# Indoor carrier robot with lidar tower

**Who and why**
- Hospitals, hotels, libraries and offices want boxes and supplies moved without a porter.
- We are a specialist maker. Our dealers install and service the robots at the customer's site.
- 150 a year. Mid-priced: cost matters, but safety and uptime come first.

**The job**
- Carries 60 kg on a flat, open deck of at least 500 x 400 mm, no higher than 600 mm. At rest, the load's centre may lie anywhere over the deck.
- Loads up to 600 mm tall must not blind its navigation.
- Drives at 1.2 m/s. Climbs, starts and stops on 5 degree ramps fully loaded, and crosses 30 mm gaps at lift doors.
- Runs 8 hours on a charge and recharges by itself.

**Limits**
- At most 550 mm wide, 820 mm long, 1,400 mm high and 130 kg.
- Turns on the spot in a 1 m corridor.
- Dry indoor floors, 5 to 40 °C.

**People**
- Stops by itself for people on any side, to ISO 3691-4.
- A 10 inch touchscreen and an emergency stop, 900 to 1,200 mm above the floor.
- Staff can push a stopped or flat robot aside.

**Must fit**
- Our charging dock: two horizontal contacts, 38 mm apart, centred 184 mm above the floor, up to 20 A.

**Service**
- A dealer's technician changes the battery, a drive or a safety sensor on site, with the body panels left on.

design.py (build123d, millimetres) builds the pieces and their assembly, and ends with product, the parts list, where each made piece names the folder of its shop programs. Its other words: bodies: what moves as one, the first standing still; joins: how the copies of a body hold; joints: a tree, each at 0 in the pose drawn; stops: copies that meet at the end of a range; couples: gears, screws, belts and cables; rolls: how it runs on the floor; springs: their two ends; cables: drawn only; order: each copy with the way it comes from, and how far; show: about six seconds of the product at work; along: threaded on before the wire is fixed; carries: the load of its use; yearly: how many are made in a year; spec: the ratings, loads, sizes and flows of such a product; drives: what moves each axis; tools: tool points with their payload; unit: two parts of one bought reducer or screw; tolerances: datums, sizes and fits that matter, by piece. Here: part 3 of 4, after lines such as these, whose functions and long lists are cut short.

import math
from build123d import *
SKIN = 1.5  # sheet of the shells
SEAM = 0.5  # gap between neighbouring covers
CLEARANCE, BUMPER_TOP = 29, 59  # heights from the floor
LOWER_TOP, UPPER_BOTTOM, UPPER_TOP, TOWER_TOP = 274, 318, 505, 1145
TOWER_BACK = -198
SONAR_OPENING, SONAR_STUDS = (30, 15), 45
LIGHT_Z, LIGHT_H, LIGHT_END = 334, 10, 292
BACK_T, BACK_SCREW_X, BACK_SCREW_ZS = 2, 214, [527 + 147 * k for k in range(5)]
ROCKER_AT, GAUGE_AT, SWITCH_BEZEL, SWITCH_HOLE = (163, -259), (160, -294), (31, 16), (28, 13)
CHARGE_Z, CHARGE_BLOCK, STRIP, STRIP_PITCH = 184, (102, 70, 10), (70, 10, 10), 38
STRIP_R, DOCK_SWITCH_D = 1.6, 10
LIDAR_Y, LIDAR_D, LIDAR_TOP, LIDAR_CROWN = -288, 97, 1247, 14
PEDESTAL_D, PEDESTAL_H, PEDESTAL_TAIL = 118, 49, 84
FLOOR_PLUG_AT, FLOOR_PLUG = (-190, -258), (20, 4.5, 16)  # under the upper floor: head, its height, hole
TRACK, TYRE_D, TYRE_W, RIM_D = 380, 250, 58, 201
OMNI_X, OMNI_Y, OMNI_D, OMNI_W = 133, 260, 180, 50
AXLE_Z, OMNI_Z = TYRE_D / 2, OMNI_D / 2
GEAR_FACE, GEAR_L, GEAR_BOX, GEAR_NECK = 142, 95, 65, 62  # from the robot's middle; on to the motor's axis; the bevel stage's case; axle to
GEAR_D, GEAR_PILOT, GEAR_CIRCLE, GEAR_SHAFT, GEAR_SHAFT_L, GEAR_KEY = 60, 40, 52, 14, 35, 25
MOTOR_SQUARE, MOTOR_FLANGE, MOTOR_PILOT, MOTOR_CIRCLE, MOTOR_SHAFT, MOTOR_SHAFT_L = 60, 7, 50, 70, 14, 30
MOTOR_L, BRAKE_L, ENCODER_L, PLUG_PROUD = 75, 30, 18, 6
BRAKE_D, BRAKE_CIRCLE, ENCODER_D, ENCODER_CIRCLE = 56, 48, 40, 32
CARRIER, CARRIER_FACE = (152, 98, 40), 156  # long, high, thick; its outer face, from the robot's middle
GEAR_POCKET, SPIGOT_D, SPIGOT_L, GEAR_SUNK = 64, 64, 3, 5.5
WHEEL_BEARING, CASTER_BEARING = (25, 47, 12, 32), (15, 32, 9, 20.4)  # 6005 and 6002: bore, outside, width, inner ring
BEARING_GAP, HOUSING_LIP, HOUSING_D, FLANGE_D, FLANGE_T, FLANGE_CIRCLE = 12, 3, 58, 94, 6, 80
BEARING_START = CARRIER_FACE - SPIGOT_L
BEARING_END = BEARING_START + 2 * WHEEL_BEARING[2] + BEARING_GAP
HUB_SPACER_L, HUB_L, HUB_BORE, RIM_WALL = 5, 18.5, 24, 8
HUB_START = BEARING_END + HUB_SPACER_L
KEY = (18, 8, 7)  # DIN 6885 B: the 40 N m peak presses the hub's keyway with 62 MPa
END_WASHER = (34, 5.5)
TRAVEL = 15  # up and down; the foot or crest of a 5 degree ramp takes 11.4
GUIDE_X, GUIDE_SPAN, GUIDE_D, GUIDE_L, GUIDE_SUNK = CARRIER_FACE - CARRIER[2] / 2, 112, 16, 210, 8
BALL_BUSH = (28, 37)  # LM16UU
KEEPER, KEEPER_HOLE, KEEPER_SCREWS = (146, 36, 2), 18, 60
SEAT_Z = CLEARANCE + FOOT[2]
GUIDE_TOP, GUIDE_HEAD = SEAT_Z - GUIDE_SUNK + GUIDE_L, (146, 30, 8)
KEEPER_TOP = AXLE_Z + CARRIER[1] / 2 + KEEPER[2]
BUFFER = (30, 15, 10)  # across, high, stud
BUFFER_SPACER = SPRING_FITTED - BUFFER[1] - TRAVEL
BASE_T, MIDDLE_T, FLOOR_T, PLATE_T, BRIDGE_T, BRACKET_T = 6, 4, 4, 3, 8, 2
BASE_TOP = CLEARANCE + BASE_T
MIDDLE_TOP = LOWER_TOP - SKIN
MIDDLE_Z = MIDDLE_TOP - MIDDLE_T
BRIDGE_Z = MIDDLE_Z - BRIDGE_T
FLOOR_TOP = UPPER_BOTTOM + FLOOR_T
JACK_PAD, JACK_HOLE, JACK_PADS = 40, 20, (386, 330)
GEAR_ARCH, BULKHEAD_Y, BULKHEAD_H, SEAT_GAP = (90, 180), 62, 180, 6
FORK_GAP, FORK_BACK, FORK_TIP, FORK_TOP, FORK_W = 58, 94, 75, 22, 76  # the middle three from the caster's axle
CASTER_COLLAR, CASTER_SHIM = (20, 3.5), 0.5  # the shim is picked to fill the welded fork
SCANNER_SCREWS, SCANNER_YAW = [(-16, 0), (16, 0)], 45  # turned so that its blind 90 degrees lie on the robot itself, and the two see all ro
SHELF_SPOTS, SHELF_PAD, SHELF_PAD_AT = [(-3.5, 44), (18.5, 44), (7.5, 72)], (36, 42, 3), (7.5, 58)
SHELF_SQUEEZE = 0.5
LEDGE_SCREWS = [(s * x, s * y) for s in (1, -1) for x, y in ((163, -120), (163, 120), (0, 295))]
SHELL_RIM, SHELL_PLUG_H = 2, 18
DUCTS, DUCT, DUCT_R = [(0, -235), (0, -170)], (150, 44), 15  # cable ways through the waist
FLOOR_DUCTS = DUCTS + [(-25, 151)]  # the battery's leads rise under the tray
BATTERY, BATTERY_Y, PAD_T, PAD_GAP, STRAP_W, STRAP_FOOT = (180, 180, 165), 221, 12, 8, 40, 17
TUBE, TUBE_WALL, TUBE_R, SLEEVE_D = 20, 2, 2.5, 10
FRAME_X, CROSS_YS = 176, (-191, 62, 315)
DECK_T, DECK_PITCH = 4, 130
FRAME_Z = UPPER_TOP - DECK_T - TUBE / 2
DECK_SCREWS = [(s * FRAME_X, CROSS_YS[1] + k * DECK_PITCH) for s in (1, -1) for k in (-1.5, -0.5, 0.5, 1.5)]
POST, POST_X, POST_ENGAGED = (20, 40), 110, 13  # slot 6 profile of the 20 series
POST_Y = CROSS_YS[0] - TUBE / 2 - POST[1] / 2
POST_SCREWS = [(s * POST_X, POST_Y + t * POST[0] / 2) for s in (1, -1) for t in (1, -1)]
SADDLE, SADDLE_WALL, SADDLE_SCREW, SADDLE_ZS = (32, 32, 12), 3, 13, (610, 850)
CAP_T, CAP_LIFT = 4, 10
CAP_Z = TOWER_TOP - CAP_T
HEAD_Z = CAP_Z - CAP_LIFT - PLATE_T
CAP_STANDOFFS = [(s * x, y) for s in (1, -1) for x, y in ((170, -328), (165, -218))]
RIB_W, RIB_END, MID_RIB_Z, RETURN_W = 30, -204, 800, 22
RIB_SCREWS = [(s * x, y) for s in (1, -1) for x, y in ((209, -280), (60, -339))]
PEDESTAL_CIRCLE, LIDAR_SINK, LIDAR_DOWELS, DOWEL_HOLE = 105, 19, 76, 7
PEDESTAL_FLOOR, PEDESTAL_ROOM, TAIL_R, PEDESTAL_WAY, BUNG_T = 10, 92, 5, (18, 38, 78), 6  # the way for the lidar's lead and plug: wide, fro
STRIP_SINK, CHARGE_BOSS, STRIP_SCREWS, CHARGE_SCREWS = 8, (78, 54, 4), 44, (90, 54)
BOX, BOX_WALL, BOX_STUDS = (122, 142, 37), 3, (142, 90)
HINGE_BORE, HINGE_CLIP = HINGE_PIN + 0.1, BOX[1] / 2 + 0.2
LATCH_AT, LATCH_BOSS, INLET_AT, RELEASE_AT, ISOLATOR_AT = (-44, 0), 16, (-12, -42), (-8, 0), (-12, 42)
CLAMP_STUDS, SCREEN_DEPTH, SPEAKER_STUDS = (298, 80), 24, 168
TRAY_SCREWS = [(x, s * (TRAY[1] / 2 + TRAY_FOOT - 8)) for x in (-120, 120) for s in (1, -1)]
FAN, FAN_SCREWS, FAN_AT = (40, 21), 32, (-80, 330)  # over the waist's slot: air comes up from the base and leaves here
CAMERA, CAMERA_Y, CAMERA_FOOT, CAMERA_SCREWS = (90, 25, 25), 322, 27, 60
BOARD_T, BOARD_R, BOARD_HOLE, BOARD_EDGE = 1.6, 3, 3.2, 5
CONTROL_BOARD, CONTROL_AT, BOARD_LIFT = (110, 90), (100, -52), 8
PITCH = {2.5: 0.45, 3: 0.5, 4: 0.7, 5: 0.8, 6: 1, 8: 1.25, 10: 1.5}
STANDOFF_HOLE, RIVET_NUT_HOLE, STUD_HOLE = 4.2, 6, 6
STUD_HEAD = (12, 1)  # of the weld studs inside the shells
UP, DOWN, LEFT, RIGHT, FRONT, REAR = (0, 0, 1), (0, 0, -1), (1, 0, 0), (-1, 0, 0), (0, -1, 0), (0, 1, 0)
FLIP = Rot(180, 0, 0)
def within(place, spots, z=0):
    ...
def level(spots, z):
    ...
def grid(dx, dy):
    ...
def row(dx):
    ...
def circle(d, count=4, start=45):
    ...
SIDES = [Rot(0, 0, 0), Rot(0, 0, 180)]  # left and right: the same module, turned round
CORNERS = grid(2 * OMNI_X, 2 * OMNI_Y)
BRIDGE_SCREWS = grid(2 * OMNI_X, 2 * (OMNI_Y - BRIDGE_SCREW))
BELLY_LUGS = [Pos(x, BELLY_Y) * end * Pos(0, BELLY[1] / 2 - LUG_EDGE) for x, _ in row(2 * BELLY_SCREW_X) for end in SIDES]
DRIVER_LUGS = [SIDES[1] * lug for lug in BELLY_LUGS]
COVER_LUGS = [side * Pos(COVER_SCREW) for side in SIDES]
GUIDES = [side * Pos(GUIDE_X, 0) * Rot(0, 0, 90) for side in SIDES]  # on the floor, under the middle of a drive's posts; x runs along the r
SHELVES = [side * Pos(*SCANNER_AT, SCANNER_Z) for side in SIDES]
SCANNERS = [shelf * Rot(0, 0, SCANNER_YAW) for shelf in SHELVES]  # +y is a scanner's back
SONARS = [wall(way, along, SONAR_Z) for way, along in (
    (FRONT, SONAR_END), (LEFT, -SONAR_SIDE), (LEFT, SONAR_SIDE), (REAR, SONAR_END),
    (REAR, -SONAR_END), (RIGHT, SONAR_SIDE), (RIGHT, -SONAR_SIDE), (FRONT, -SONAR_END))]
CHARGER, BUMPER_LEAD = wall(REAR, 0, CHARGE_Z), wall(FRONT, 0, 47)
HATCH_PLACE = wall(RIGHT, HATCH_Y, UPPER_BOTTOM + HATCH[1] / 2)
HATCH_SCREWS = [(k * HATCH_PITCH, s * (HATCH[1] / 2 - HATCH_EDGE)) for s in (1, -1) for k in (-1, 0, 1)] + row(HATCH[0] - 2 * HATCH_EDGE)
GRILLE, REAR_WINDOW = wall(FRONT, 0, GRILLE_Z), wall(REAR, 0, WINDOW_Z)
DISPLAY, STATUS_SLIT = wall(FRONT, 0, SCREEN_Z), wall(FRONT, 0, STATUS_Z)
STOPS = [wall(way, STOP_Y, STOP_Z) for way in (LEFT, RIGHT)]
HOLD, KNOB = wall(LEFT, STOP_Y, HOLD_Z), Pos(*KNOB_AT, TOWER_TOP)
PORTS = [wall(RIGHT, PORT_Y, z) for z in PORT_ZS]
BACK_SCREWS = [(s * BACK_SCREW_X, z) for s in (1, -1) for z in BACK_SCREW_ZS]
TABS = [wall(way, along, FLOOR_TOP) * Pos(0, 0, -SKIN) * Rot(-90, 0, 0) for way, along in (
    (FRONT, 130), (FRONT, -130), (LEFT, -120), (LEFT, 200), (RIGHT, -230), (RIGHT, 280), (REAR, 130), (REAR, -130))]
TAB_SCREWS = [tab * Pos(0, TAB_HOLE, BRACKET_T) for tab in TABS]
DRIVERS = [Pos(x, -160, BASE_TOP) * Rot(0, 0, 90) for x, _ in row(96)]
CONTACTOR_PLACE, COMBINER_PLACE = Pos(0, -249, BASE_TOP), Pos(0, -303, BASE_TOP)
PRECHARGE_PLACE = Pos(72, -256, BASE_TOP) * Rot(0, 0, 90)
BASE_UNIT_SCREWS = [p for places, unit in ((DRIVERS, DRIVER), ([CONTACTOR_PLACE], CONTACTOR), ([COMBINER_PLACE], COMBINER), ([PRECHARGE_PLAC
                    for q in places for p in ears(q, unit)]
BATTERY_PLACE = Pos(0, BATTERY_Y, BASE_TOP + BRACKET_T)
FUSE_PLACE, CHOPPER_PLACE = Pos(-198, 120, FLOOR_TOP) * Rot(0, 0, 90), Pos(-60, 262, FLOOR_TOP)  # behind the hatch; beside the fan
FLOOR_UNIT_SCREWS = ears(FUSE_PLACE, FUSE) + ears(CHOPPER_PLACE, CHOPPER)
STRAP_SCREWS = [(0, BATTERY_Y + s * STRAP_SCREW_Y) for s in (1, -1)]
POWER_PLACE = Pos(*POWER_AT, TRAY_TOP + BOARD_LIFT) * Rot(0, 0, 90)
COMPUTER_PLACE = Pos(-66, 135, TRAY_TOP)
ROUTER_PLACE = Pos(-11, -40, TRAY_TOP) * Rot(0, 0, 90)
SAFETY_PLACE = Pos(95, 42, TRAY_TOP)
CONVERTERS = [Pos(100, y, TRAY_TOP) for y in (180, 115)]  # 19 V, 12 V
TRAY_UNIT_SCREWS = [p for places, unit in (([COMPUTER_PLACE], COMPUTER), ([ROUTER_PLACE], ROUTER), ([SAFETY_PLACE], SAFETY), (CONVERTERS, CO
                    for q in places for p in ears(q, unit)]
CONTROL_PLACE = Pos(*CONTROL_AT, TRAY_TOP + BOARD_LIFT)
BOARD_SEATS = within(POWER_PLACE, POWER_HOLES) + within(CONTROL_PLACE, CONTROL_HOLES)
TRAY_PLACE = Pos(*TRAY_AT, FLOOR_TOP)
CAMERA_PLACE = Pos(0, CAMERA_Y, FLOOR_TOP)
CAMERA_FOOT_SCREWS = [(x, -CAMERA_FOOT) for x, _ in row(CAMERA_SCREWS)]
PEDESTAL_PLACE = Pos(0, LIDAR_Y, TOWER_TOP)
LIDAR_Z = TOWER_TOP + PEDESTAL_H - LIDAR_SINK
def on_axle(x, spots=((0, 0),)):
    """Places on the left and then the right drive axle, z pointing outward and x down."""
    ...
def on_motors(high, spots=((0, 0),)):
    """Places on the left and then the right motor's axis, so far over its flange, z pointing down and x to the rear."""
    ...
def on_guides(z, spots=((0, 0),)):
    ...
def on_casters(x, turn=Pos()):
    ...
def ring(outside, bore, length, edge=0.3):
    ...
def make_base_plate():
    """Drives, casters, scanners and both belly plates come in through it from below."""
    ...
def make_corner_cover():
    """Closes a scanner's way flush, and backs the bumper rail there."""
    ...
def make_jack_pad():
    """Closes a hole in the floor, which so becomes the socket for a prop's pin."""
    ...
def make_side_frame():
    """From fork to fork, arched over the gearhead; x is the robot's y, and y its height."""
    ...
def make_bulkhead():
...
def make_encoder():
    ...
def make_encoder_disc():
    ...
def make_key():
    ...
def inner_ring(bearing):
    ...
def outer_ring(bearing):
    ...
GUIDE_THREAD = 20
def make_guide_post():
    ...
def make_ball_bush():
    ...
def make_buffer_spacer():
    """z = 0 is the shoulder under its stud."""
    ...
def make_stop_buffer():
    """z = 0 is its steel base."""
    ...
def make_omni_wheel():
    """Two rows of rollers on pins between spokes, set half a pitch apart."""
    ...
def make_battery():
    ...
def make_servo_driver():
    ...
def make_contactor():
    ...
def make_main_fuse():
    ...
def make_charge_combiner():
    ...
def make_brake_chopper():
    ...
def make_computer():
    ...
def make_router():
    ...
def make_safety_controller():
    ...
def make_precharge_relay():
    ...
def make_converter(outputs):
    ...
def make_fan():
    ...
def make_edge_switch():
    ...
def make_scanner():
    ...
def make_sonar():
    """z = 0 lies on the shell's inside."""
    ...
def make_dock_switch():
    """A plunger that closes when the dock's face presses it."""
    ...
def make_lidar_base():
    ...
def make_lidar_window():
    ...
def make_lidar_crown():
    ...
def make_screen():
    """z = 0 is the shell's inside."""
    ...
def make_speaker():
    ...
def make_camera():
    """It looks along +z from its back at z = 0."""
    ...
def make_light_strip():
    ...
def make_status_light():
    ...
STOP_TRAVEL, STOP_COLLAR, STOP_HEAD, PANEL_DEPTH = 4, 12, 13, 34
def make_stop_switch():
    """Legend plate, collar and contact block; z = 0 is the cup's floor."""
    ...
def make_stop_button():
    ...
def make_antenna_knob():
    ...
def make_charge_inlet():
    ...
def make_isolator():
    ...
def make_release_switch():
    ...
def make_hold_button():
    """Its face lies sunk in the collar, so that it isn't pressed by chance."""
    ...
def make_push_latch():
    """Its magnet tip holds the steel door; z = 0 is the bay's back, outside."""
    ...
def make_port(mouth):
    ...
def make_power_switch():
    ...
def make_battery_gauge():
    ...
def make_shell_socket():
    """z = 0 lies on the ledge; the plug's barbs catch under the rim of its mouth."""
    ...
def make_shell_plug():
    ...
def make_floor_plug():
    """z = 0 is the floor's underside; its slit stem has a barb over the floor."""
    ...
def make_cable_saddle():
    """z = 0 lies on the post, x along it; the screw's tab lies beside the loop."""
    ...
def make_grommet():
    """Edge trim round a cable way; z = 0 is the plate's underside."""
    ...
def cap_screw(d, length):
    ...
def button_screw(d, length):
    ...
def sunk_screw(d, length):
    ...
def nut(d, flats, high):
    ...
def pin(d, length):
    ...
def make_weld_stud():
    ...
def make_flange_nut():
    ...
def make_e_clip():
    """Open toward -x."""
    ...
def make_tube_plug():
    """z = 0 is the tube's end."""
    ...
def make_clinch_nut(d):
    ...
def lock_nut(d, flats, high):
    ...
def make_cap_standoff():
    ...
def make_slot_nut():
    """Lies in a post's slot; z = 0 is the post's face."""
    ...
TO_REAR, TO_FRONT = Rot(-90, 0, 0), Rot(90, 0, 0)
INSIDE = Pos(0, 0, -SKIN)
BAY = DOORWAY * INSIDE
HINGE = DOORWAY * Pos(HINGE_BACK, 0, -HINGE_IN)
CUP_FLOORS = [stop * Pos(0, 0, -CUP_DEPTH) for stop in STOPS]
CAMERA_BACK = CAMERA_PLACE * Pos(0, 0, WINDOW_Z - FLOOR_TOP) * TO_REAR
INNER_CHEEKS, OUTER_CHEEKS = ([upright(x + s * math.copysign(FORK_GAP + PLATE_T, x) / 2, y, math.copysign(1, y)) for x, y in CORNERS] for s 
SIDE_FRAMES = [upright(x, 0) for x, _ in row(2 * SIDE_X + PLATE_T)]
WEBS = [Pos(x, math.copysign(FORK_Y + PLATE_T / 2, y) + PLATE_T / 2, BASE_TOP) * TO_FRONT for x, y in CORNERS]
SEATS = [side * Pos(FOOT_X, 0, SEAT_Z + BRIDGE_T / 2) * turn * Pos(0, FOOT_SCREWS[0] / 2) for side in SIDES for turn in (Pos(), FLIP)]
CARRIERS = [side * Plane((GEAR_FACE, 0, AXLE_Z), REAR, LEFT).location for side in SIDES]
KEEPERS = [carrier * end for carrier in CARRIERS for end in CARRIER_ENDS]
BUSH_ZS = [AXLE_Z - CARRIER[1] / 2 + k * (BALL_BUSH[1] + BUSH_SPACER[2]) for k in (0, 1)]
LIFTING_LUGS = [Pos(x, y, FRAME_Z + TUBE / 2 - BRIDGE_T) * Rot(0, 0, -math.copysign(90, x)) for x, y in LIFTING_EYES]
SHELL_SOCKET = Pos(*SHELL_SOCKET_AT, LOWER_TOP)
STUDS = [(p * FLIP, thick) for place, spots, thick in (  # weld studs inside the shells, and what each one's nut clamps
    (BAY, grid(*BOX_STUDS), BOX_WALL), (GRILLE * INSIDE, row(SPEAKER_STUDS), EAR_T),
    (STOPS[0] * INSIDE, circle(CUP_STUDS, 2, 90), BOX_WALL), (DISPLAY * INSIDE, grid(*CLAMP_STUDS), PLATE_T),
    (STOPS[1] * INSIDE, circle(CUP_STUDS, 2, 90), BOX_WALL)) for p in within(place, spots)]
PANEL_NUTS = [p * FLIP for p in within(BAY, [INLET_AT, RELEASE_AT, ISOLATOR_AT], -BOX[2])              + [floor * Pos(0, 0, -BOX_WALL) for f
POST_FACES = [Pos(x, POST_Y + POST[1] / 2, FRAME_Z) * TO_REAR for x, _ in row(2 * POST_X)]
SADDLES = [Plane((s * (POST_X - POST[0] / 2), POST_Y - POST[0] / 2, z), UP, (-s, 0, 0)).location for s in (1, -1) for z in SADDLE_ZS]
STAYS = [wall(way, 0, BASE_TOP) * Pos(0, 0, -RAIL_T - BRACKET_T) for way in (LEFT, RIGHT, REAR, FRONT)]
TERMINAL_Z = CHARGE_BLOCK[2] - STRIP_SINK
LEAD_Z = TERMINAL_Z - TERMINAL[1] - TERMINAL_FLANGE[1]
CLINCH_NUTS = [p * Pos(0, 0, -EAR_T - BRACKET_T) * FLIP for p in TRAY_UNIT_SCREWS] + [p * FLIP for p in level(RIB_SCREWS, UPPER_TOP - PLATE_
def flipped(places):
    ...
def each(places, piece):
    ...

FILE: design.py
if __name__ == "__main__":
    m3x8, m4x8, m4x14, m5x16, m6x16 = (cap_screw(d, length) for d, length in ((3, 8), (4, 8), (4, 14), (5, 16), (6, 16)))
    m5x12, low_m4x6, end_screw = cap_screw(5, 12), button_screw(4, 6), sunk_screw(8, 20)
    cheek_face = FORK_GAP / 2 + PLATE_T
    second_bearing = BEARING_START + WHEEL_BEARING[2] + BEARING_GAP
    wheel_bearings = [p for pair in zip(on_axle(BEARING_START), on_axle(second_bearing)) for p in pair]
    caster_bearings = [p for pair in zip(on_casters(-OMNI_W / 2), on_casters(OMNI_W / 2 - CASTER_BEARING[2])) for p in pair]
    assembly = Compound(children=[
        # base frame
        Pos(0, 0, CLEARANCE) * make_base_plate(),  # Base plate-1
        *each(level(grid(*JACK_PADS), BASE_TOP), make_jack_pad()),  # Jack pad
        *each(SIDE_FRAMES, make_side_frame()),  # Side frame
        Pos(0, BULKHEAD_Y, BASE_TOP + BRIDGE_T) * TO_FRONT * make_bulkhead(),  # Bulkhead-1
        *each(SEATS, make_drive_seat()),  # Drive seat
        *each([Pos(0, 0, BASE_TOP) * lug for lug in DRIVER_LUGS + BELLY_LUGS + COVER_LUGS] + LIFTING_LUGS, make_floor_lug()),  # Floor lug
        *each(STAYS[:2], make_side_stay()),  # Side stay
        *each(STAYS[2:], make_end_stay()),  # End stay
        Pos(0, 0, CLEARANCE) * make_battery_plate(),  # Battery plate-1
        Pos(0, 0, CLEARANCE) * make_driver_plate(),  # Driver plate-1
        *each([Pos(0, 0, CLEARANCE) * side for side in SIDES], make_corner_cover()),  # Corner cover
        *each([Pos(0, 0, CLEARANCE) * lug * FLIP for lug in DRIVER_LUGS + BELLY_LUGS + COVER_LUGS], sunk_screw(8, 16)),  # Belly screw with nylon patch
        *each(INNER_CHEEKS, make_inner_cheek()),  # Inner cheek
        *each(OUTER_CHEEKS, make_outer_cheek()),  # Outer cheek
        *each([s * Pos(0, 0, SHELF_PAD[2] - SHELF_SQUEEZE) for s in SHELVES], make_scanner_lug()),  # Scanner lug
        *each(WEBS, make_caster_web()),  # Caster web
        *each([Pos(x, y, BRIDGE_Z) * SIDES[y < 0] for x, y in CORNERS], make_caster_bridge()),  # Caster bridge
        Pos(0, BATTERY_Y, BASE_TOP) * make_battery_tray(),  # Battery tray-1
        Pos(0, 0, CLEARANCE) * make_bumper_rail(),  # Bumper rail-1
        Pos(0, 0, CLEARANCE) * make_edge_switch(),  # Bumper switch strip-1
        Pos(0, 0, CLEARANCE) * make_bumper(),  # Bumper-1
        Pos(0, 0, MIDDLE_Z) * make_middle_plate(),  # Middle plate-1
        *each(level(BRIDGE_SCREWS, MIDDLE_TOP), cap_screw(6, 12)),  # Middle plate screw with thread lock
        *each(level(DUCTS, MIDDLE_Z) + level(FLOOR_DUCTS, UPPER_BOTTOM), make_grommet()),  # Grommet
        # casters
        *each(on_casters(0), make_omni_wheel()),  # Omni caster wheel
        *each(caster_bearings, outer_ring(CASTER_BEARING)),  # Caster bearing outer ring
        *each(caster_bearings, inner_ring(CASTER_BEARING)),  # Caster bearing inner ring
        *each(on_casters(CASTER_BEARING[2] - OMNI_W / 2), make_caster_sleeve()),  # Caster sleeve
        *each(on_casters(CASTER_SHIM - FORK_GAP / 2), make_caster_axle()),  # Caster axle
        *each(on_casters(-FORK_GAP / 2), ring(14, 8.1, CASTER_SHIM, 0)),  # Caster shim
        *each(on_casters(OMNI_W / 2), make_caster_spacer()),  # Caster spacer
        *each(on_casters(cheek_face) + on_casters(-cheek_face, FLIP), button_screw(8, 16)),  # Caster screw with thread lock
        # drives
        *each(on_axle(GEAR_FACE), make_gearhead()),  # Gearhead
        *each(on_axle(GEAR_FACE), make_gearhead_output()),  # Gearhead output
        *each(on_motors(0), make_gearhead_input()),  # Gearhead input
        *each(on_axle(BEARING_START - GEAR_SUNK, circle(GEAR_CIRCLE, start=0)), m5x12),  # Gearhead screw with thread lock
        *each(on_motors(0), make_motor_stator()),  # Motor stator
        *each(on_motors(0), make_motor_rotor()),  # Motor rotor
        *each(flipped(on_motors(MOTOR_FLANGE, circle(MOTOR_CIRCLE))), m5x16),  # Motor screw with thread lock
        *each(on_motors(MOTOR_L), make_brake()),  # Brake
        *each(on_motors(MOTOR_L), make_brake_disc()),  # Brake disc
        *each(flipped(on_motors(MOTOR_L + BRAKE_L, circle(BRAKE_CIRCLE, 3, 0))), cap_screw(4, 40)),  # Brake screw with thread lock
        *each(on_motors(MOTOR_L + BRAKE_L), make_encoder()),  # Encoder
        *each(on_motors(MOTOR_L + BRAKE_L), make_encoder_disc()),  # Encoder disc
        *each(flipped(on_motors(MOTOR_L + BRAKE_L + ENCODER_L - 4, circle(ENCODER_CIRCLE, 2, 90))), cap_screw(3, 20)),  # Encoder screw with nylon patch
        *each(on_axle(BEARING_START), make_bearing_housing()),  # Bearing housing
        *each(on_axle(CARRIER_FACE + FLANGE_T, circle(FLANGE_CIRCLE)), m6x16),  # Housing screw with thread lock
        *each(wheel_bearings, outer_ring(WHEEL_BEARING)),  # Wheel bearing outer ring
        *each(wheel_bearings, inner_ring(WHEEL_BEARING)),  # Wheel bearing inner ring
        *each(on_axle(BEARING_START + WHEEL_BEARING[2]), make_outer_spacer()),  # Outer spacer
        *each(on_axle(BEARING_START + WHEEL_BEARING[2]), make_inner_spacer()),  # Inner spacer
        *each(on_axle(BEARING_START), make_drive_axle()),  # Drive axle
        *each(on_axle(BEARING_END), make_hub_spacer()),  # Hub spacer
        *each(on_axle(HUB_START + (HUB_L - KEY[0]) / 2, [(HUB_BORE / 2 - KEY_SEAT, 0)]), make_key()),  # Wheel key
        *each(on_axle(TRACK / 2), make_wheel_centre()),  # Wheel centre
        *each(on_axle(TRACK / 2), make_tyre()),  # Tyre
        *each(on_axle(HUB_START + HUB_L), make_end_washer()),  # End washer
        *each(on_axle(HUB_START + HUB_L + END_WASHER[1]), end_screw),  # Wheel screw with thread lock
        # guides
        *each(CARRIERS, make_wheel_carrier()),  # Wheel carrier
        *each([p for guide in GUIDES for z in BUSH_ZS for p in within(guide, row(GUIDE_SPAN), z)], make_ball_bush()),  # Ball bush
        *each(on_guides(BUSH_ZS[0] + BALL_BUSH[1], row(GUIDE_SPAN)), make_bush_spacer()),  # Bush spacer
        *each(KEEPERS, make_bush_keeper()),  # Bush keeper
        *each([p for keeper in KEEPERS for p in within(keeper, row(KEEPER_SCREWS), KEEPER[2])], m5x12),  # Keeper screw with thread lock
        *each(on_guides(CLEARANCE), make_guide_foot()),  # Guide foot
        *each(on_guides(GUIDE_TOP - GUIDE_L, row(GUIDE_SPAN)), make_guide_post()),  # Guide post
        *each(flipped(on_guides(CLEARANCE, row(GUIDE_SPAN))), end_screw),  # Guide screw with thread lock
        *each(on_guides(KEEPER_TOP, row(GUIDE_SPAN)), make_drive_spring()),  # Drive spring
        *each(on_guides(GUIDE_TOP), make_guide_head()),  # Guide head
        *each(on_guides(GUIDE_TOP + GUIDE_HEAD[2], row(GUIDE_SPAN)), cap_screw(8, 20)),  # Head screw with thread lock
        *each(on_guides(GUIDE_TOP), make_buffer_spacer()),  # Buffer spacer
        *each(on_guides(SEAT_Z) + flipped(on_guides(GUIDE_TOP - BUFFER_SPACER)), make_stop_buffer()),  # Stop buffer
        *each(flipped(on_guides(CLEARANCE, FOOT_SPOTS)), sunk_screw(8, 25)),  # Foot screw with nylon patch
        # electrics in the base
        BATTERY_PLACE * make_battery(),  # Battery-1
        BATTERY_PLACE * Pos(0, 0, BATTERY[2] + PAD_GAP - PAD_T) * make_battery_pad(),  # Battery pad-1
        Pos(0, BATTERY_Y, BASE_TOP) * make_battery_strap(),  # Battery strap-1
        *each(level(STRAP_SCREWS, BASE_TOP + BRACKET_T), m4x8),  # Strap screw with thread lock
        *each(DRIVERS, make_servo_driver()),  # Servo driver
        CONTACTOR_PLACE * make_contactor(),  # Drive contactor-1
        COMBINER_PLACE * make_charge_combiner(),  # Charge combiner-1
        PRECHARGE_PLACE * make_precharge_relay(),  # Precharge relay-1
        *each(BASE_UNIT_SCREWS + TRAY_UNIT_SCREWS + FLOOR_UNIT_SCREWS, m4x8),  # Unit screw with thread lock
        *each(SCANNERS, make_scanner()),  # Lidar scanner
        *each(SHELVES, make_scanner_bracket()),  # Scanner bracket
        *each([p * FLIP for s in SCANNERS for p in within(s, SCANNER_SCREWS, -PLATE_T)], m3x8),  # Scanner screw with nylon patch
        *each(SHELVES, make_levelling_pad()),  # Levelling pad
        *each([p * FLIP for s in SHELVES for p in within(s, SHELF_SPOTS, -PLATE_T)], m4x14),  # Levelling screw with nylon patch
        # lower shell
        Pos(0, 0, BUMPER_TOP) * make_lower_shell(),  # Lower shell-1
        Pos(0, 0, MIDDLE_TOP) * make_ledge(),  # Ledge-1
        *each(level(LEDGE_SCREWS, LOWER_TOP), low_m4x6),  # Ledge screw with thread lock
        *each([s * INSIDE for s in SONARS], make_sonar()),  # Ultrasonic sensor
        *each([p * FLIP for s in SONARS for p in within(s, row(SONAR_STUDS))], pin(3, 10)),  # Sensor stud
        *each([p * FLIP for s in SONARS for p in within(s, row(SONAR_STUDS), -SKIN - 2)], lock_nut(3, 5.5, 4)),  # Sensor nut
        CHARGER * make_charging_block(),  # Charging block-1
        *each(within(CHARGER, circle(STRIP_PITCH, 2, 90), TERMINAL_Z), make_contact_strip()),  # Contact strip
        *each(flipped(within(CHARGER, strip_screws(), TERMINAL_Z)), make_terminal_sleeve()),  # Terminal sleeve
        *each(flipped(within(CHARGER, strip_screws(), LEAD_Z)), ring(9, 4.3, 0.5, 0)),  # Terminal spring washer
        *each(flipped(within(CHARGER, strip_screws(), LEAD_Z - 0.5)), m4x14),  # Terminal screw
        CHARGER * make_dock_switch(),  # Dock switch-1
        *each(flipped(within(CHARGER, grid(*CHARGE_SCREWS), -SKIN)), m3x8),  # Charging block screw
        SHELL_SOCKET * make_shell_socket(),  # Shell socket-1
        SHELL_SOCKET * Pos(0, 0, SHELL_RIM) * make_shell_plug(),  # Shell plug-1
        # waist and upper frame
        *each(level(CORNERS, MIDDLE_TOP), make_waist_column()),  # Waist column
        *each(level(CORNERS, FLOOR_TOP), ring(16, 8.4, 1.6, 0)),  # Waist washer
        *each(level(CORNERS, FLOOR_TOP + 1.6), cap_screw(8, 65)),  # Waist bolt with thread lock
        Pos(0, 0, LOWER_TOP + SEAM) * make_waist_core(),  # Waist core-1
        Pos(0, 0, UPPER_BOTTOM) * make_upper_floor(),  # Upper floor-1
        Pos(*FLOOR_PLUG_AT, UPPER_BOTTOM) * make_floor_plug(),  # Floor plug-1
        *each([Pos(x, y, FLOOR_TOP + LEG_L / 2) for x, _ in row(2 * FRAME_X) for y in CROSS_YS[::2]], make_frame_leg()),  # Frame leg
        *each([Pos(x, CROSS_YS[1], FRAME_Z) * TO_FRONT for x, _ in row(2 * FRAME_X)], make_deck_rail()),  # Deck rail
        *each([Pos(x, CROSS_YS[1], FRAME_Z) * turn * Pos(0, 0, RAIL_L / 2) for x, _ in row(2 * FRAME_X) for turn in (TO_FRONT, TO_REAR)], make_tube_plug()),  # Tube plug
        *each([Pos(0, y, FRAME_Z) * Rot(0, 90, 0) for y in CROSS_YS], make_cross_tube()),  # Cross tube
        *each(level(DECK_SCREWS, FRAME_Z), ring(RIVET_NUT_HOLE, 4, TUBE / 2, 0)),  # Rivet nut
        Pos(0, 0, UPPER_TOP - DECK_T) * make_deck(),  # Deck-1
        *each(level(DECK_SCREWS, UPPER_TOP), sunk_screw(4, 12)),  # Deck screw with nylon patch
        Pos(0, 0, UPPER_TOP) * make_deck_mat(),  # Deck mat-1
        # electrics under the deck
        TRAY_PLACE * make_electronics_tray(),  # Electronics tray-1
        *each(within(TRAY_PLACE, TRAY_SCREWS, BRACKET_T) + within(CAMERA_PLACE, CAMERA_FOOT_SCREWS, BRACKET_T), low_m4x6),  # Floor screw with thread lock
        *each(CLINCH_NUTS, make_clinch_nut(4)),  # Clinch nut
        FUSE_PLACE * make_main_fuse(),  # Main fuse-1
        CHOPPER_PLACE * make_brake_chopper(),  # Brake chopper-1
        COMPUTER_PLACE * make_computer(),  # Computer-1
        ROUTER_PLACE * make_router(),  # Router-1
        SAFETY_PLACE * make_safety_controller(),  # Safety controller-1
        CONVERTERS[0] * make_converter(1),  # Computer converter-1
        CONVERTERS[1] * make_converter(3),  # Logic converter-1
        *each([p * Pos(0, 0, -BOARD_LIFT - BRACKET_T) for p in BOARD_SEATS], ring(STANDOFF_HOLE, 3, BOARD_LIFT + BRACKET_T, 0)),  # Board standoff
        POWER_PLACE * make_power_board(),  # Power board-1
        CONTROL_PLACE * make_control_board(),  # Control board-1
        *each([p * Pos(0, 0, BOARD_T) for p in BOARD_SEATS], m3x8),  # Board screw with thread lock
        Pos(*FAN_AT, FLOOR_TOP) * make_fan(),  # Fan-1
        *each(within(Pos(*FAN_AT, FLOOR_TOP), grid(FAN_SCREWS, FAN_SCREWS), FAN[1]), cap_screw(3, 25)),  # Fan screw with nylon patch
        CAMERA_PLACE * make_camera_bracket(),  # Camera bracket-1
        CAMERA_BACK * make_camera(),  # Docking camera-1
        *each(flipped(within(CAMERA_BACK, row(CAMERA_SCREWS), -BRACKET_T)), m3x8),  # Camera screw with thread lock
        # upper shell
        Pos(0, 0, UPPER_BOTTOM) * make_upper_shell(),  # Upper shell-1
        *each(TABS, make_shell_tab()),  # Shell tab
        *each(TAB_SCREWS, low_m4x6),  # Tab screw with thread lock
        HATCH_PLACE * Pos(0, 0, -SKIN - PLATE_T) * make_hatch_frame(),  # Hatch frame-1
        HATCH_PLACE * INSIDE * make_service_hatch(),  # Service hatch-1
        *each(within(HATCH_PLACE, HATCH_SCREWS), button_screw(2.5, 5)),  # Hatch screw with thread lock
        *each([Pos(0, 0, LIGHT_Z) * s for s in SIDES], make_light_strip()),  # Light strip
        *each([Pos(0, 0, LIGHT_Z) * s for s in SIDES], make_light_lens()),  # Light lens
        REAR_WINDOW * INSIDE * make_camera_window(),  # Camera window-1
        GRILLE * INSIDE * make_speaker(),  # Speaker-1
        *each([p for p, _ in STUDS], make_weld_stud()),  # Weld stud
        *each([p * Pos(0, 0, STUD_HEAD[1] + thick) for p, thick in STUDS], make_flange_nut()),  # Stud nut
        BAY * make_charge_bay(),  # Charge bay-1
        BAY * make_charge_door(),  # Charge door-1
        HINGE * make_door_hinge(),  # Door hinge-1
        HINGE * TO_FRONT * make_hinge_pin(),  # Hinge pin-1
        *each([HINGE * turn * Pos(0, 0, HINGE_CLIP) for turn in (TO_FRONT, TO_REAR)], make_e_clip()),  # Hinge clip
        BAY * Pos(*LATCH_AT, -BOX[2]) * make_push_latch(),  # Push latch-1
        BAY * Pos(*LATCH_AT, BOX_WALL + LATCH_BOSS - BOX[2]) * nut(10, 16, 5),  # Latch nut-1
        BAY * Pos(*INLET_AT, BOX_WALL - BOX[2]) * make_charge_inlet(),  # Charge inlet-1

        BAY * Pos(*ISOLATOR_AT, BOX_WALL - BOX[2]) * make_isolator(),  # Isolator switch-1
        BAY * Pos(*RELEASE_AT, BOX_WALL - BOX[2]) * make_release_switch(),  # Brake release switch-1
        *each(PANEL_NUTS, nut(22, 27, 5)),  # Panel nut
        # tower
        *each([Pos(x, POST_Y, FLOOR_TOP) for x, _ in row(2 * POST_X)], make_tower_post()),  # Tower post
        *each(flipped(level(POST_SCREWS, UPPER_BOTTOM)) + level(POST_SCREWS, HEAD_Z + PLATE_T), m5x16),  # Post screw with thread lock
        *each(POST_FACES + [p * Rot(0, 0, 90) for p in SADDLES], make_slot_nut()),  # Slot nut
        *each(SADDLES, make_cable_saddle()),  # Cable saddle
        *each([p * Pos(0, 0, SADDLE_WALL) for p in SADDLES], cap_screw(5, 8)),  # Saddle screw with nylon patch
        *each([p * Pos(0, 0, TUBE_WALL) for p in POST_FACES], ring(SLEEVE_D, 5.3, TUBE - TUBE_WALL)),  # Post sleeve
        *each([p * Pos(0, 0, TUBE) for p in POST_FACES], cap_screw(5, 25)),  # Post bolt with thread lock
        Pos(0, 0, UPPER_TOP) * make_tower_shell(),  # Tower shell-1
        *each([Pos(0, 0, z) for z in (UPPER_TOP - PLATE_T, UPPER_TOP, MID_RIB_Z)], make_tower_rib()),  # Tower rib
        *each(level(RIB_SCREWS, UPPER_TOP + PLATE_T), m4x8),  # Rib screw with thread lock
        Pos(0, 0, HEAD_Z) * make_head_plate(),  # Head plate-1
        Pos(0, TOWER_BACK, UPPER_TOP + SEAM) * TO_FRONT * make_tower_back(),  # Tower back-1
        *each([Pos(x, TOWER_BACK - BACK_T - SKIN, z) * TO_FRONT for x, z in BACK_SCREWS], make_clinch_nut(3)),  # Back nut
        *each([Pos(x, TOWER_BACK, z) * TO_REAR for x, z in BACK_SCREWS], sunk_screw(3, 8)),  # Back screw with thread lock
        DISPLAY * INSIDE * make_screen(),  # Touchscreen-1
        DISPLAY * INSIDE * FLIP * Pos(0, 0, STUD_HEAD[1]) * make_screen_clamp(),  # Screen clamp-1
        *each(flipped(within(DISPLAY, grid(75, 75), -SKIN - SCREEN_DEPTH - PLATE_T)), m4x8),  # Screen screw with thread lock
        STATUS_SLIT * INSIDE * make_status_light(),  # Status light-1
        STATUS_SLIT * INSIDE * make_status_lens(),  # Status lens-1
        *each(STOPS, make_stop_cup()),  # Stop cup
        *each(CUP_FLOORS, make_stop_switch()),  # Emergency stop switch
        *each(CUP_FLOORS, make_stop_button()),  # Emergency stop button
        HOLD * make_hold_button(),  # Hold button-1
        KNOB * make_antenna_knob(),  # Antenna knob-1
        *each(PORTS[:2], make_port((13, 6))),  # USB port
        PORTS[2] * make_port((15, 5.5)),  # HDMI port-1
        Pos(0, 0, CAP_Z) * make_tower_cap(),  # Tower cap-1
        *each(level(CAP_STANDOFFS, CAP_Z - CAP_LIFT), make_cap_standoff()),  # Cap standoff
        *each(flipped(level(CAP_STANDOFFS, HEAD_Z)), m4x8),  # Cap screw with thread lock
        Pos(*ROCKER_AT, TOWER_TOP) * make_power_switch(),  # Power switch-1
        Pos(*GAUGE_AT, TOWER_TOP) * make_battery_gauge(),  # Battery gauge-1
        PEDESTAL_PLACE * make_lidar_pedestal(),  # Lidar pedestal-1
        PEDESTAL_PLACE * Pos(0, 0, PEDESTAL_H - BUNG_T) * make_pedestal_bung(),  # Pedestal bung-1
        *each(flipped(within(PEDESTAL_PLACE, circle(PEDESTAL_CIRCLE), -CAP_T)), m4x14),  # Pedestal screw with thread lock
        *each(within(Pos(0, LIDAR_Y, LIDAR_Z), row(LIDAR_DOWELS), 1 - DOWEL_HOLE), pin(4, 10)),  # Lidar dowel
        Pos(0, LIDAR_Y, LIDAR_Z) * make_lidar_base(),  # Top lidar base-1
        Pos(0, LIDAR_Y, LIDAR_Z + LIDAR_SINK) * make_lidar_window(),  # Top lidar window-1
        Pos(0, LIDAR_Y, LIDAR_TOP - LIDAR_CROWN) * make_lidar_crown(),  # Top lidar crown-1
        Pos(0, LIDAR_Y, LIDAR_Z - PEDESTAL_FLOOR) * FLIP * cap_screw(6, 20),  # Lidar screw with thread lock-1
    ])


# ================================================================ the product
WHITE, BLACK, DARK = "#f1f1ec paint", "#1b1b1c paint", "#414143 paint"
BLACK_PLASTIC, BLACK_STEEL, ZINC, ANODISED = "#171718 plastic", "blackened steel", "zinc steel", "#29292a anodised"
STEEL, SHEET, ALLOY = "mild steel S235", "steel DC01", "aluminium 6061-T6"


def made(name, material, finish, **more):
    return {name: {"folder": name.lower().replace(" ", "_"), "material": material, "finish": finish, **more}}


def bought(name, what, finish=None, grams=None, material=None, threads=None):
    given = {"bought": what, "finish": finish, "grams": grams, "material": material, "threads": threads}
    return {name: {key: value for key, value in given.items() if value}}


def standard(what, *names, finish=None):
    return {name: piece for n in names for name, piece in bought(n, what, finish).items()}


def thread(d, spots, z0, z1, male=False, pitch=None):
    return [{"male": male, "d": d, "pitch": pitch or PITCH[d], "from": [x, y, z0], "to": [x, y, z1]} for x, y in spots]


def barrel_thread(panel):
    return thread(22, [(0, 0)], 0, -panel - 8, True, 1.5)


def named(name, first, last=None):
    return [f"{name}-{k}" for k in range(first, (last or first) + 1)]


def share(k, name, count=1):
    """The copies that module k (0, 1, ...) has of a piece."""
    return named(name, k * count + 1, (k + 1) * count)


def put(copies, way=None, travel=30):
    copies = [copies] if isinstance(copies, str) else copies
    return {"put": copies, "from": list(way), "travel": travel} if way else {"put": copies}


def group(name, *steps):
    return {"group": name, "steps": list(steps)}


def inward(place):
    return [round(v) for v in -Plane(place).z_dir]


def joined(how, ones, others):
    ones, others = ([c] if isinstance(c, str) else c for c in (ones, others))
    count = max(len(ones), len(others))
    return [[ones[k * len(ones) // count], others[k * len(others) // count], how] for k in range(count)]


GEARHEAD = "right-angle planetary gearbox size 60, two stages, 25:1, 40 N m, keyed shaft 14, lip seal, greased for life"
MOTOR = "brushless servo motor 24 V 200 W, 0.64 N m rated, 1.9 N m peak, 3000 rpm, 60 mm frame, with Hall sensors and sealed bearings"
BRAKE = "spring-applied brake 24 V 7 W, 1.3 N m"
ENCODER = "incremental safety encoder 2500 lines, 5 V, with two separate outputs"
LIDAR = "3D lidar, 16 channels, 360 x 30 degrees, 12 V 8 W"
STOP_UNIT = "emergency stop button 22 mm, red mushroom 40, latching, spring return on twist, two break contacts 24 V 3 A"
PIECES = {
    **made("Base plate", STEEL, BLACK), **made("Inner cheek", STEEL, BLACK), **made("Outer cheek", STEEL, BLACK), **made("Caster web", STEEL, BLACK),
    **made("Caster bridge", STEEL, BLACK), **made("Floor lug", STEEL, BLACK), **made("Side stay", STEEL, BLACK), **made("End stay", STEEL, BLACK),
    **made("Jack pad", STEEL, BLACK), **made("Corner cover", STEEL, BLACK), **made("Side frame", STEEL, BLACK), **made("Bulkhead", STEEL, BLACK),
    **made("Drive seat", STEEL, BLACK), **made("Scanner lug", STEEL, BLACK), **made("Battery plate", STEEL, BLACK), **made("Driver plate", STEEL, BLACK),
    **made("Battery tray", SHEET, BLACK), **made("Bumper rail", SHEET, BLACK), **made("Bumper", "rubber EPDM", "#202021 rubber"),
    **made("Middle plate", STEEL, ZINC), **made("Battery strap", SHEET, ZINC), **made("Battery pad", "foam", "dark grey foam"),
    **made("Scanner bracket", SHEET, ZINC), **made("Caster axle", "steel C45", BLACK_STEEL), **made("Caster spacer", "steel C45", BLACK_STEEL),
    **made("Caster sleeve", "steel C45", BLACK_STEEL), **made("Levelling pad", "rubber EPDM", "black rubber"),
    **made("Bearing housing", ALLOY, "aluminium"), **made("Drive axle", "alloy steel 42CrMo4", BLACK_STEEL),
    **made("Outer spacer", "steel C45", "steel"), **made("Inner spacer", "steel C45", "steel"), **made("Hub spacer", "steel C45", BLACK_STEEL),
    **made("Wheel centre", ALLOY, ANODISED), **made("Tyre", "rubber NR", "#1d1d1e rubber"), **made("End washer", "steel C45", BLACK_STEEL),
    **made("Wheel carrier", ALLOY, "aluminium"), **made("Bush spacer", ALLOY, "aluminium"), **made("Bush keeper", SHEET, ZINC),
    **made("Guide foot", ALLOY, "aluminium"), **made("Guide head", STEEL, ZINC), **made("Drive spring", "spring steel", BLACK_STEEL),
    **made("Lower shell", SHEET, WHITE), **made("Ledge", SHEET, WHITE),
    **made("Charging block", "acetal (POM)", "#39393b plastic"), **made("Contact strip", "brass C360", "gold"),
    **made("Terminal sleeve", "brass C360", "tin"),
    **made("Waist column", ALLOY, "aluminium"), **made("Waist core", SHEET, BLACK), **made("Upper floor", STEEL, BLACK),
    **made("Frame leg", STEEL, BLACK), **made("Deck rail", STEEL, BLACK), **made("Cross tube", STEEL, BLACK),
    **made("Deck", ALLOY, ANODISED), **made("Deck mat", "rubber EPDM", "#252526 rubber"),
    **made("Electronics tray", "aluminium 5052-H32", "aluminium"), **made("Camera bracket", SHEET, ZINC),
    **made("Upper shell", SHEET, WHITE), **made("Shell tab", SHEET, WHITE), **made("Hatch frame", STEEL, WHITE), **made("Service hatch", SHEET, WHITE),
    **made("Light lens", "PC", "#333335 plastic"), **made("Camera window", "acrylic", "#7c7c7e plastic"),
    **made("Charge bay", "PA12", BLACK_PLASTIC), **made("Charge door", SHEET, WHITE), **made("Door hinge", SHEET, WHITE),
    **made("Hinge pin", "stainless steel 304", "stainless steel"),
    **made("Tower post", "aluminium 6063-T6", "aluminium"), **made("Tower shell", SHEET, WHITE), **made("Tower rib", STEEL, WHITE),
    **made("Head plate", STEEL, WHITE), **made("Tower back", SHEET, DARK), **made("Tower cap", "aluminium 5052-H32", BLACK),
    **made("Screen clamp", STEEL, ZINC), **made("Status lens", "acrylic", "#333335 plastic"), **made("Stop cup", "acetal (POM)", BLACK_PLASTIC),
    **made("Lidar pedestal", ALLOY, ANODISED), **made("Pedestal bung", "rubber EPDM", "#29292a rubber"),
    **made("Power board", "FR4", "green"), **made("Control board", "FR4", "green"),

    **bought("Omni caster wheel", "omni wheel 180 x 50, double row, 24 ribbed polyurethane rollers, 90 kg", BLACK_PLASTIC, 900, "PA6-GF30"),
    **bought("Gearhead", GEARHEAD, BLACK_STEEL, 1500, "steel", thread(5, circle(GEAR_CIRCLE, start=0), 0, -10) + [
        {"male": False, "d": 5, "pitch": PITCH[5], "from": [-GEAR_NECK, y, z - GEAR_L], "to": [12 - GEAR_NECK, y, z - GEAR_L]} for y, z in circle(MOTOR_CIRCLE)]),
    **bought("Gearhead output", GEARHEAD, "steel", 290, "steel"), **bought("Gearhead input", GEARHEAD, "steel", 110, "steel"),
    **bought("Motor stator", MOTOR, BLACK, 680, "aluminium", thread(4, circle(BRAKE_CIRCLE, 3, 0), -MOTOR_L, 13 - MOTOR_L)),
    **bought("Motor rotor", MOTOR, "steel", 370, "steel"),
    **bought("Brake", BRAKE, ZINC, 400, "steel", thread(3, circle(ENCODER_CIRCLE, 2, 90), -BRAKE_L, 8 - BRAKE_L)),
    **bought("Brake disc", BRAKE, "steel", 40, "steel"),
    **bought("Encoder", ENCODER, BLACK_PLASTIC, 30, "PBT-GF30"), **bought("Encoder disc", ENCODER, "steel", 4, "steel"),
    **bought("Wheel key", "parallel key DIN 6885 B 8x7x18", "steel", 8, "steel"),
    **bought("Guide post", "hardened and ground linear shaft 16 g6 x 210, hard chromed, both ends tapped M8", "chrome", 315, "steel",
             thread(8, [(0, 0)], 0, GUIDE_THREAD) + thread(8, [(0, 0)], GUIDE_L, GUIDE_L - GUIDE_THREAD)),
    **bought("Ball bush", "linear ball bearing LM16UU, 16 x 28 x 37, sealed and greased", "steel", 69, "steel"),
    **bought("Stop buffer", "rubber buffer 30 x 15 with stud M8x10, 1200 N", "black rubber", 26, "rubber NR", thread(8, [(0, 0)], 0, -BUFFER[2], True)),
    **bought("Buffer spacer", "hexagon spacer M8 x 40, 13 across flats, male and female", ZINC, 45, "steel",
             thread(8, [(0, 0)], 0, 14, True) + thread(8, [(0, 0)], -BUFFER_SPACER, 14 - BUFFER_SPACER)),
    **bought("Battery", "lithium-ion battery 25.2 V 70 Ah 1764 Wh, cased, with protection board, thermistor, inner fuse, CAN, enable input, separate charge port "
                        "and fused 2 A auxiliary output", "#2458a8 plastic", 12000, "ABS V0"),
    **bought("Servo driver", "servo driver 24 V, 15 A rated, 35 A peak, CAN, with separate logic supply, brake output, brake release input, "
                             "quick-stop input and two-channel safe-stop input", BLACK, 330, "aluminium"),
    **bought("Drive contactor", "two-pole DC contactor 24 V coil 3 W, 50 A, with mirror contact and coil suppressor", "#8b8d90 plastic", 240, "PBT-GF30 V0"),
    **bought("Precharge relay", "two-pole precharge relay 24 V 0.5 W, with two 22 ohm resistors", "#8b8d90 plastic", 45, "PBT-GF30 V0"),
    **bought("Charge combiner", "two-input ideal-diode charge switch 30 V 25 A, fused, that closes only on a charger's voltage", "aluminium", 160, "aluminium"),
    **bought("Brake chopper", "shunt regulator 30.5 V with braking resistor 2 ohm 50 W and thermal cut-out", "aluminium", 220, "aluminium"),
    **bought("Main fuse", "bolt-down fuse 80 A 58 V in its holder", "#a8281e plastic", 60, "PBT-GF30 V0"),
    **bought("Bumper switch strip", "pressure-sensitive switch strip 30 x 2, four-wire, made to length", "#202021 rubber", 160, "rubber EPDM"),
    **bought("Lidar scanner", "2D lidar scanner, 270 degrees, 10 m, Ethernet, switched protective and warning fields to 2 m, two-channel field inputs, "
                              "fail-open outputs, 12 V 4 W", "#0e0e10 plastic", 130, "PC", thread(3, SCANNER_SCREWS, 0, 8)),
    **bought("Ultrasonic sensor", "ultrasonic sensor module 12 V 0.2 W, RS485", "#2a2a2c plastic", 14, "ABS"),
    **bought("Shell socket", "snap-in panel socket, keyed, two contacts 30 A and six 2 A", BLACK_PLASTIC, 18, "PA6 V0"),
    **bought("Shell plug", "latching plug, keyed, two contacts 30 A and six 2 A", BLACK_PLASTIC, 20, "PA6 V0"),
    **bought("Dock switch", "sealed plunger switch M10, 24 V 0.1 A", "chrome", 12, "stainless steel",
             thread(DOCK_SWITCH_D, [(0, 0)], -CHARGE_BOSS[2], CHARGE_BLOCK[2], True)),
    **bought("Computer", "fanless computer 19 V 65 W", "#5b5e63 paint", 1700, "aluminium"),
    **bought("Router", "LTE and Wi-Fi router with Ethernet switch and powered ports, 12 V 8 W", BLACK, 330, "aluminium"),
    **bought("Safety controller", "two-channel safety controller 24 V 5 W with speed monitor: inputs for stop button, pressure strip, two interlocks, two scanners "
                                  "and two encoders; outputs for field switching, quick stop, delayed safe stop, precharge and contactor", "#e6bd1e plastic", 450, "PA6 V0"),
    **bought("Computer converter", "DC-DC converter 24 V to 19 V 6 A", "aluminium", 250, "aluminium"),
    **bought("Logic converter", "DC-DC converter 24 V to 12 V 8 A", "aluminium", 250, "aluminium"),
    **bought("Fan", "fan 40 x 20, 12 V 1.2 W, with finger guards", BLACK_PLASTIC, 30, "PBT-GF30"),
    **bought("Docking camera", "USB depth camera 5 V 2 W", "aluminium", 75, "aluminium", thread(3, row(CAMERA_SCREWS), 0, 8)),
    **bought("Light strip", "flexible LED strip 12 V 4 W, in a clear sleeve", BLACK_PLASTIC, 35, "PVC"),
    **bought("Status light", "LED bar 12 V 1 W", BLACK_PLASTIC, 20, "PC"),
    **bought("Speaker", "USB speaker with amplifier, 5 V 4 W", BLACK_PLASTIC, 230, "ABS"),
    **bought("Push latch", "magnetic push latch M10, spring plunger", ZINC, 12, "zinc", thread(10, [(0, 0)], 0, BOX[2] - 10, True)),
    **bought("Charge inlet", "keyed charging socket 22 mm, two poles and a pilot contact, 30 V 30 A", "aluminium", 35, "zinc", barrel_thread(BOX_WALL)),
    **bought("Isolator switch", "battery isolator switch 22 mm, 48 V 100 A", "#c0281e plastic", 60, "PA6-GF30 V0", barrel_thread(BOX_WALL)),
    **bought("Brake release switch", "selector switch 22 mm, two positions, one make and two break contacts 24 V 3 A", BLACK_PLASTIC, 40, "PA6 V0",
             barrel_thread(BOX_WALL)),
    **bought("Touchscreen", "touchscreen 10.1 inch, HDMI, USB, 12 V 8 W, VESA 75", "#50534e plastic", 750, "aluminium",
             thread(4, grid(75, 75), -SCREEN_DEPTH, 9 - SCREEN_DEPTH)),
    **bought("Emergency stop switch", STOP_UNIT, "#d8c020 plastic", 45, "PA6 V0", barrel_thread(BOX_WALL)),
    **bought("Emergency stop button", STOP_UNIT, "#d8202a plastic", 15, "PA6 V0"),
    **bought("Hold button", "push button 22 mm, spring return, one make contact 24 V 3 A", BLACK_PLASTIC, 35, "PA6 V0", barrel_thread(SKIN)),
    **bought("Antenna knob", "puck antenna 45 mm, LTE and Wi-Fi", BLACK_PLASTIC, 45, "ABS", barrel_thread(CAP_T)),
    **bought("USB port", "snap-in USB A panel socket", BLACK_PLASTIC, 9, "PA6"), **bought("HDMI port", "snap-in HDMI panel socket", BLACK_PLASTIC, 9, "PA6"),
    **bought("Power switch", "snap-in rocker switch 28 x 13, 24 V 10 A", BLACK_PLASTIC, 9, "PA6 V0"),
    **bought("Battery gauge", "snap-in battery gauge 28 x 13, 24 V 0.1 W", "#0e0e10 plastic", 9, "PA6"),
    **bought("Top lidar base", LIDAR, "aluminium", 300, "aluminium", thread(6, [(0, 0)], 0, 11)),
    **bought("Top lidar window", LIDAR, "#1f9df2 plastic", 400, "PC"), **bought("Top lidar crown", LIDAR, "chrome", 130, "aluminium"),
    **bought("Grommet", "grommet 150 x 44 for 4 mm plate", "black rubber", 7, "rubber EPDM"),
    **bought("Cable saddle", "screw-on cable saddle 26 x 26 with hook-and-loop tie", BLACK_PLASTIC, 5, "PA6"),
    **bought("Caster shim", "shim ring DIN 988 8 x 14 x 0.5", "steel", 0.4, "steel"),
    **bought("Tube plug", "ribbed plug for square tube 20 x 2", BLACK_PLASTIC, 2, "LDPE"),
    **bought("Floor plug", "snap-in blanking plug for a 16 mm hole", BLACK_PLASTIC, 1.5, "LDPE"),
    **bought("Post sleeve", "spacer sleeve 10 x 5.3 x 18", ZINC, 8, "steel"),
    **bought("Rivet nut", "flush rivet nut M4", ZINC, 1.3, "steel", thread(4, [(0, 0)], TUBE / 2, 0)),
    **bought("Weld stud", "projection weld stud M5x10, flat head 12", "steel", 2.4, "mild steel S235", thread(5, [(0, 0)], 1.5, 11, True)),
    **bought("Stud nut", "serrated flange nut M5, DIN 6923", ZINC, 1.8, "steel", thread(5, [(0, 0)], 0, 5)),
    **bought("Panel nut", "panel nut M22x1.5", BLACK_PLASTIC, 2, "PA6-GF30", thread(22, [(0, 0)], 0, 5, pitch=1.5)),
    **bought("Slot nut", "T-slot nut M5, slot 6", ZINC, 3, "steel", thread(5, [(0, 0)], -0.6, -5.3)),
    **bought("Cap standoff", "weld standoff 12 x 10, blind thread M4", BLACK, 3, "aluminium 5052-H32", thread(4, [(0, 0)], 0, 8)),
    **standard("BEARING 6005", "Wheel bearing outer ring", "Wheel bearing inner ring"),
    **standard("BEARING 6002", "Caster bearing outer ring", "Caster bearing inner ring"),
    **standard("ISO4762 M3x8", "Scanner screw with nylon patch", "Charging block screw", "Camera screw with thread lock", "Board screw with thread lock"),
    **standard("ISO4762 M3x20", "Encoder screw with nylon patch"), **standard("ISO4762 M3x25", "Fan screw with nylon patch"),
    **standard("ISO4762 M4x8", "Unit screw with thread lock", "Rib screw with thread lock", "Screen screw with thread lock", "Cap screw with thread lock",
               "Strap screw with thread lock"),
    **standard("ISO4762 M4x14", "Pedestal screw with thread lock", "Levelling screw with nylon patch", "Terminal screw"),
    **standard("ISO4762 M4x40", "Brake screw with thread lock"), **standard("ISO4762 M5x8", "Saddle screw with nylon patch"),
    **standard("ISO4762 M5x12", "Gearhead screw with thread lock", "Keeper screw with thread lock"),
    **standard("ISO4762 M5x16", "Motor screw with thread lock", "Post screw with thread lock"),
    **standard("ISO4762 M5x25", "Post bolt with thread lock"), **standard("ISO4762 M6x12", "Middle plate screw with thread lock"),
    **standard("ISO4762 M6x16", "Housing screw with thread lock"), **standard("ISO4762 M6x20", "Lidar screw with thread lock"),
    **standard("ISO4762 M8x65", "Waist bolt with thread lock"), **standard("ISO7089 M8", "Waist washer"),
    **standard("ISO4762 M8x20", "Head screw with thread lock"), **standard("ISO10642 M8x25", "Foot screw with nylon patch"),
    **standard("ISO7380 M2.5x5", "Hatch screw with thread lock", finish=BLACK_STEEL), **standard("ISO7380 M8x16", "Caster screw with thread lock"),
    **standard("ISO7380 M4x6", "Ledge screw with thread lock", "Floor screw with thread lock", "Tab screw with thread lock", finish=BLACK_STEEL),
    **standard("ISO10642 M4x12", "Deck screw with nylon patch"), **standard("ISO10642 M8x16", "Belly screw with nylon patch"),
    **standard("ISO10642 M8x20", "Wheel screw with thread lock", "Guide screw with thread lock", finish=BLACK_STEEL),
    **standard("ISO10511 M3", "Sensor nut"), **standard("ISO4035 M10", "Latch nut"),
    **standard("DIN137 M4", "Terminal spring washer"), **standard("DIN6799 2.3", "Hinge clip"),
    **standard("STUD M3x10", "Sensor stud", finish=WHITE), **standard("STANDOFF M3x10", "Board standoff"), **standard("CLINCH M4", "Clinch nut"),
    **standard("CLINCH M3", "Back nut"), **standard("ISO10642 M3x8", "Back screw with thread lock", finish=BLACK_STEEL),
    **standard("ISO2338 4x10", "Lidar dowel"),
}

HANDS = ["left", "right"]
CASTERS = ["rear left caster", "front left caster", "rear right caster", "front right caster"]
BODIES, JOINTS = {"frame": ["Base plate-1"]}, []
for k, hand in enumerate(HANDS):
    on_side = lambda *items: [c for item in items for c in (share(k, *item) if isinstance(item, tuple) else share(k, item))]
    x = (1 - 2 * k) * TRACK / 2
    BODIES[f"{hand} carrier"] = on_side(
        "Wheel carrier", ("Ball bush", 4), ("Bush spacer", 2), ("Bush keeper", 2), ("Keeper screw with thread lock", 4),
        "Gearhead", "Motor stator", "Brake", "Encoder", "Bearing housing", "Outer spacer", ("Wheel bearing outer ring", 2),
        ("Gearhead screw with thread lock", 4), ("Motor screw with thread lock", 4), ("Brake screw with thread lock", 3), ("Encoder screw with nylon patch", 2),
        ("Housing screw with thread lock", 4))
    BODIES[f"{hand} wheel"] = on_side("Drive axle", "Gearhead output", ("Wheel bearing inner ring", 2), "Inner spacer", "Hub spacer", "Wheel key",
                                      "Wheel centre", "Tyre", "End washer", "Wheel screw with thread lock")
    BODIES[f"{hand} rotor"] = on_side("Motor rotor", "Gearhead input", "Brake disc", "Encoder disc")
    JOINTS += [
        # The floor sets its height; it hangs on its lower buffer over a hollow, or when the robot is lifted
        {"name": f"{hand} carrier", "type": "slide", "on": "frame", "moves": f"{hand} carrier", "at": [(1 - 2 * k) * GUIDE_X, 0, AXLE_Z], "axis": UP,
         "range": [-TRAVEL, TRAVEL], "holds_by": "load"},
        {"name": f"{hand} wheel", "type": "hinge", "on": f"{hand} carrier", "moves": f"{hand} wheel", "at": [x, 0, AXLE_Z], "axis": LEFT},
        {"name": f"{hand} rotor", "type": "hinge", "on": f"{hand} carrier", "moves": f"{hand} rotor", "at": list(on_motors(0)[k].position), "axis": UP}]
for k, (name, (x, y)) in enumerate(zip(CASTERS, CORNERS)):
    BODIES[name] = share(k, "Omni caster wheel") + share(k, "Caster bearing outer ring", 2)
    JOINTS.append({"name": name, "type": "hinge", "on": "frame", "moves": name, "at": [x, y, OMNI_Z], "axis": LEFT})
BODIES.update({"door": ["Charge door-1", "Door hinge-1"], **{f"{hand} stop button": share(k, "Emergency stop button") for k, hand in enumerate(HANDS)}})
JOINTS += [
    {"name": "door", "type": "hinge", "on": "frame", "moves": "door", "at": list(HINGE.position), "axis": UP, "range": [0, 90], "holds_by": "hand"},
    *[{"name": f"{hand} stop button", "type": "slide", "on": "frame", "moves": f"{hand} stop button", "at": list(STOPS[k].position),
       "axis": (RIGHT, LEFT)[k], "range": [0, STOP_TRAVEL], "holds_by": [f"Emergency stop switch-{k + 1}", f"Emergency stop button-{k + 1}"]}
      for k, hand in enumerate(HANDS)]]

FRAME_SIDES, LUGS, BRIDGES = named("Side frame", 1, 2), named("Floor lug", 1, 14), named("Caster bridge", 1, 4)
FORK_WEBS, CHEEKS, DRIVE_SEATS = named("Caster web", 1, 4), [named(f"{side} cheek", 1, 4) for side in ("Inner", "Outer")], named("Drive seat", 1, 4)
JOINS = [
    # MIG welds of the two frames, in jigs; the side stays are welded to the rail along their lower edge, and the base's lugs and seats on top only
    *joined("weld", "Base plate-1", CHEEKS[0] + CHEEKS[1] + FORK_WEBS + LUGS[:10] + FRAME_SIDES + named("Side stay", 1, 2) + named("End stay", 1, 2)
            + named("Jack pad", 1, 4)),
    *joined("weld", "Bumper rail-1", ["Base plate-1"] + named("Side stay", 1, 2)), *joined("weld", "Bulkhead-1", FRAME_SIDES + LUGS[5:8:2]),
    *[join for four in (FORK_WEBS, DRIVE_SEATS) for join in joined("weld", FRAME_SIDES, four)],
    *[join for four in (FORK_WEBS, BRIDGES) for cheeks in CHEEKS for join in joined("weld", cheeks, four)],
    *joined("weld", FORK_WEBS, DRIVE_SEATS[:2] + DRIVE_SEATS[:1:-1]), *joined("weld", CHEEKS[1][1:3], named("Scanner lug", 1, 2)),
    *joined("weld", named("Deck rail", 1, 2), LUGS[10:]),  # the lifting lugs all round: fillets of 2 below and at the sides, the top dressed flush
    *joined("weld", "Battery tray-1", "Battery plate-1"),
    *joined("weld", named("Frame leg", 1, 4) + ["Waist core-1"], "Upper floor-1"), *joined("weld", named("Frame leg", 1, 4), named("Deck rail", 1, 2)),
    *joined("weld", named("Cross tube", 1, 3), "Deck rail-1"), *joined("weld", named("Cross tube", 1, 3), "Deck rail-2"),
    # TIG stitches inside the shells (on the tabs' upper side only), spot welds on the hatch's frame and the door, stud welds
    *joined("weld", "Ledge-1", "Lower shell-1"), *joined("weld", "Tower cap-1", named("Cap standoff", 1, 4)), *joined("weld", "Door hinge-1", "Charge door-1"),
    *joined("weld", "Upper shell-1", named("Shell tab", 1, 8) + named("Weld stud", 1, 6) + ["Hatch frame-1", "Tower rib-1"]),
    *joined("weld", "Tower shell-1", named("Tower rib", 2, 3) + named("Weld stud", 7, 14) + ["Head plate-1"]),
    *joined("overmould", named("Tyre", 1, 2), named("Wheel centre", 1, 2)),
    *joined("press", named("Caster bearing outer ring", 1, 8), named("Omni caster wheel", 1, 4)),
    *joined("press", named("Wheel bearing inner ring", 1, 4), named("Drive axle", 1, 2)),
    *[join for part in ("Gearhead input", "Brake disc", "Encoder disc") for join in joined("press", named(part, 1, 2), named("Motor rotor", 1, 2))],
    *joined("press", named("Sensor stud", 1, 16), "Lower shell-1"),
    *joined("press", named("Clinch nut", 1, 10) + named("Board standoff", 1, 12), "Electronics tray-1"),
    *joined("press", named("Clinch nut", 11, 14), "Tower rib-1"), *joined("press", named("Back nut", 1, 10), "Tower shell-1"),
    *joined("press", named("Lidar dowel", 1, 2), "Lidar pedestal-1"),
    *joined("press", named("Tube plug", 1, 4), named("Deck rail", 1, 2)), *joined("crimp", named("Rivet nut", 1, 8), named("Deck rail", 1, 2)),
    *joined("snap", named("Hinge clip", 1, 2), "Hinge pin-1"), *joined("snap", "Floor plug-1", "Upper floor-1"),
    *joined("snap", "Shell socket-1", "Ledge-1"), *joined("snap", "Shell plug-1", "Shell socket-1"),
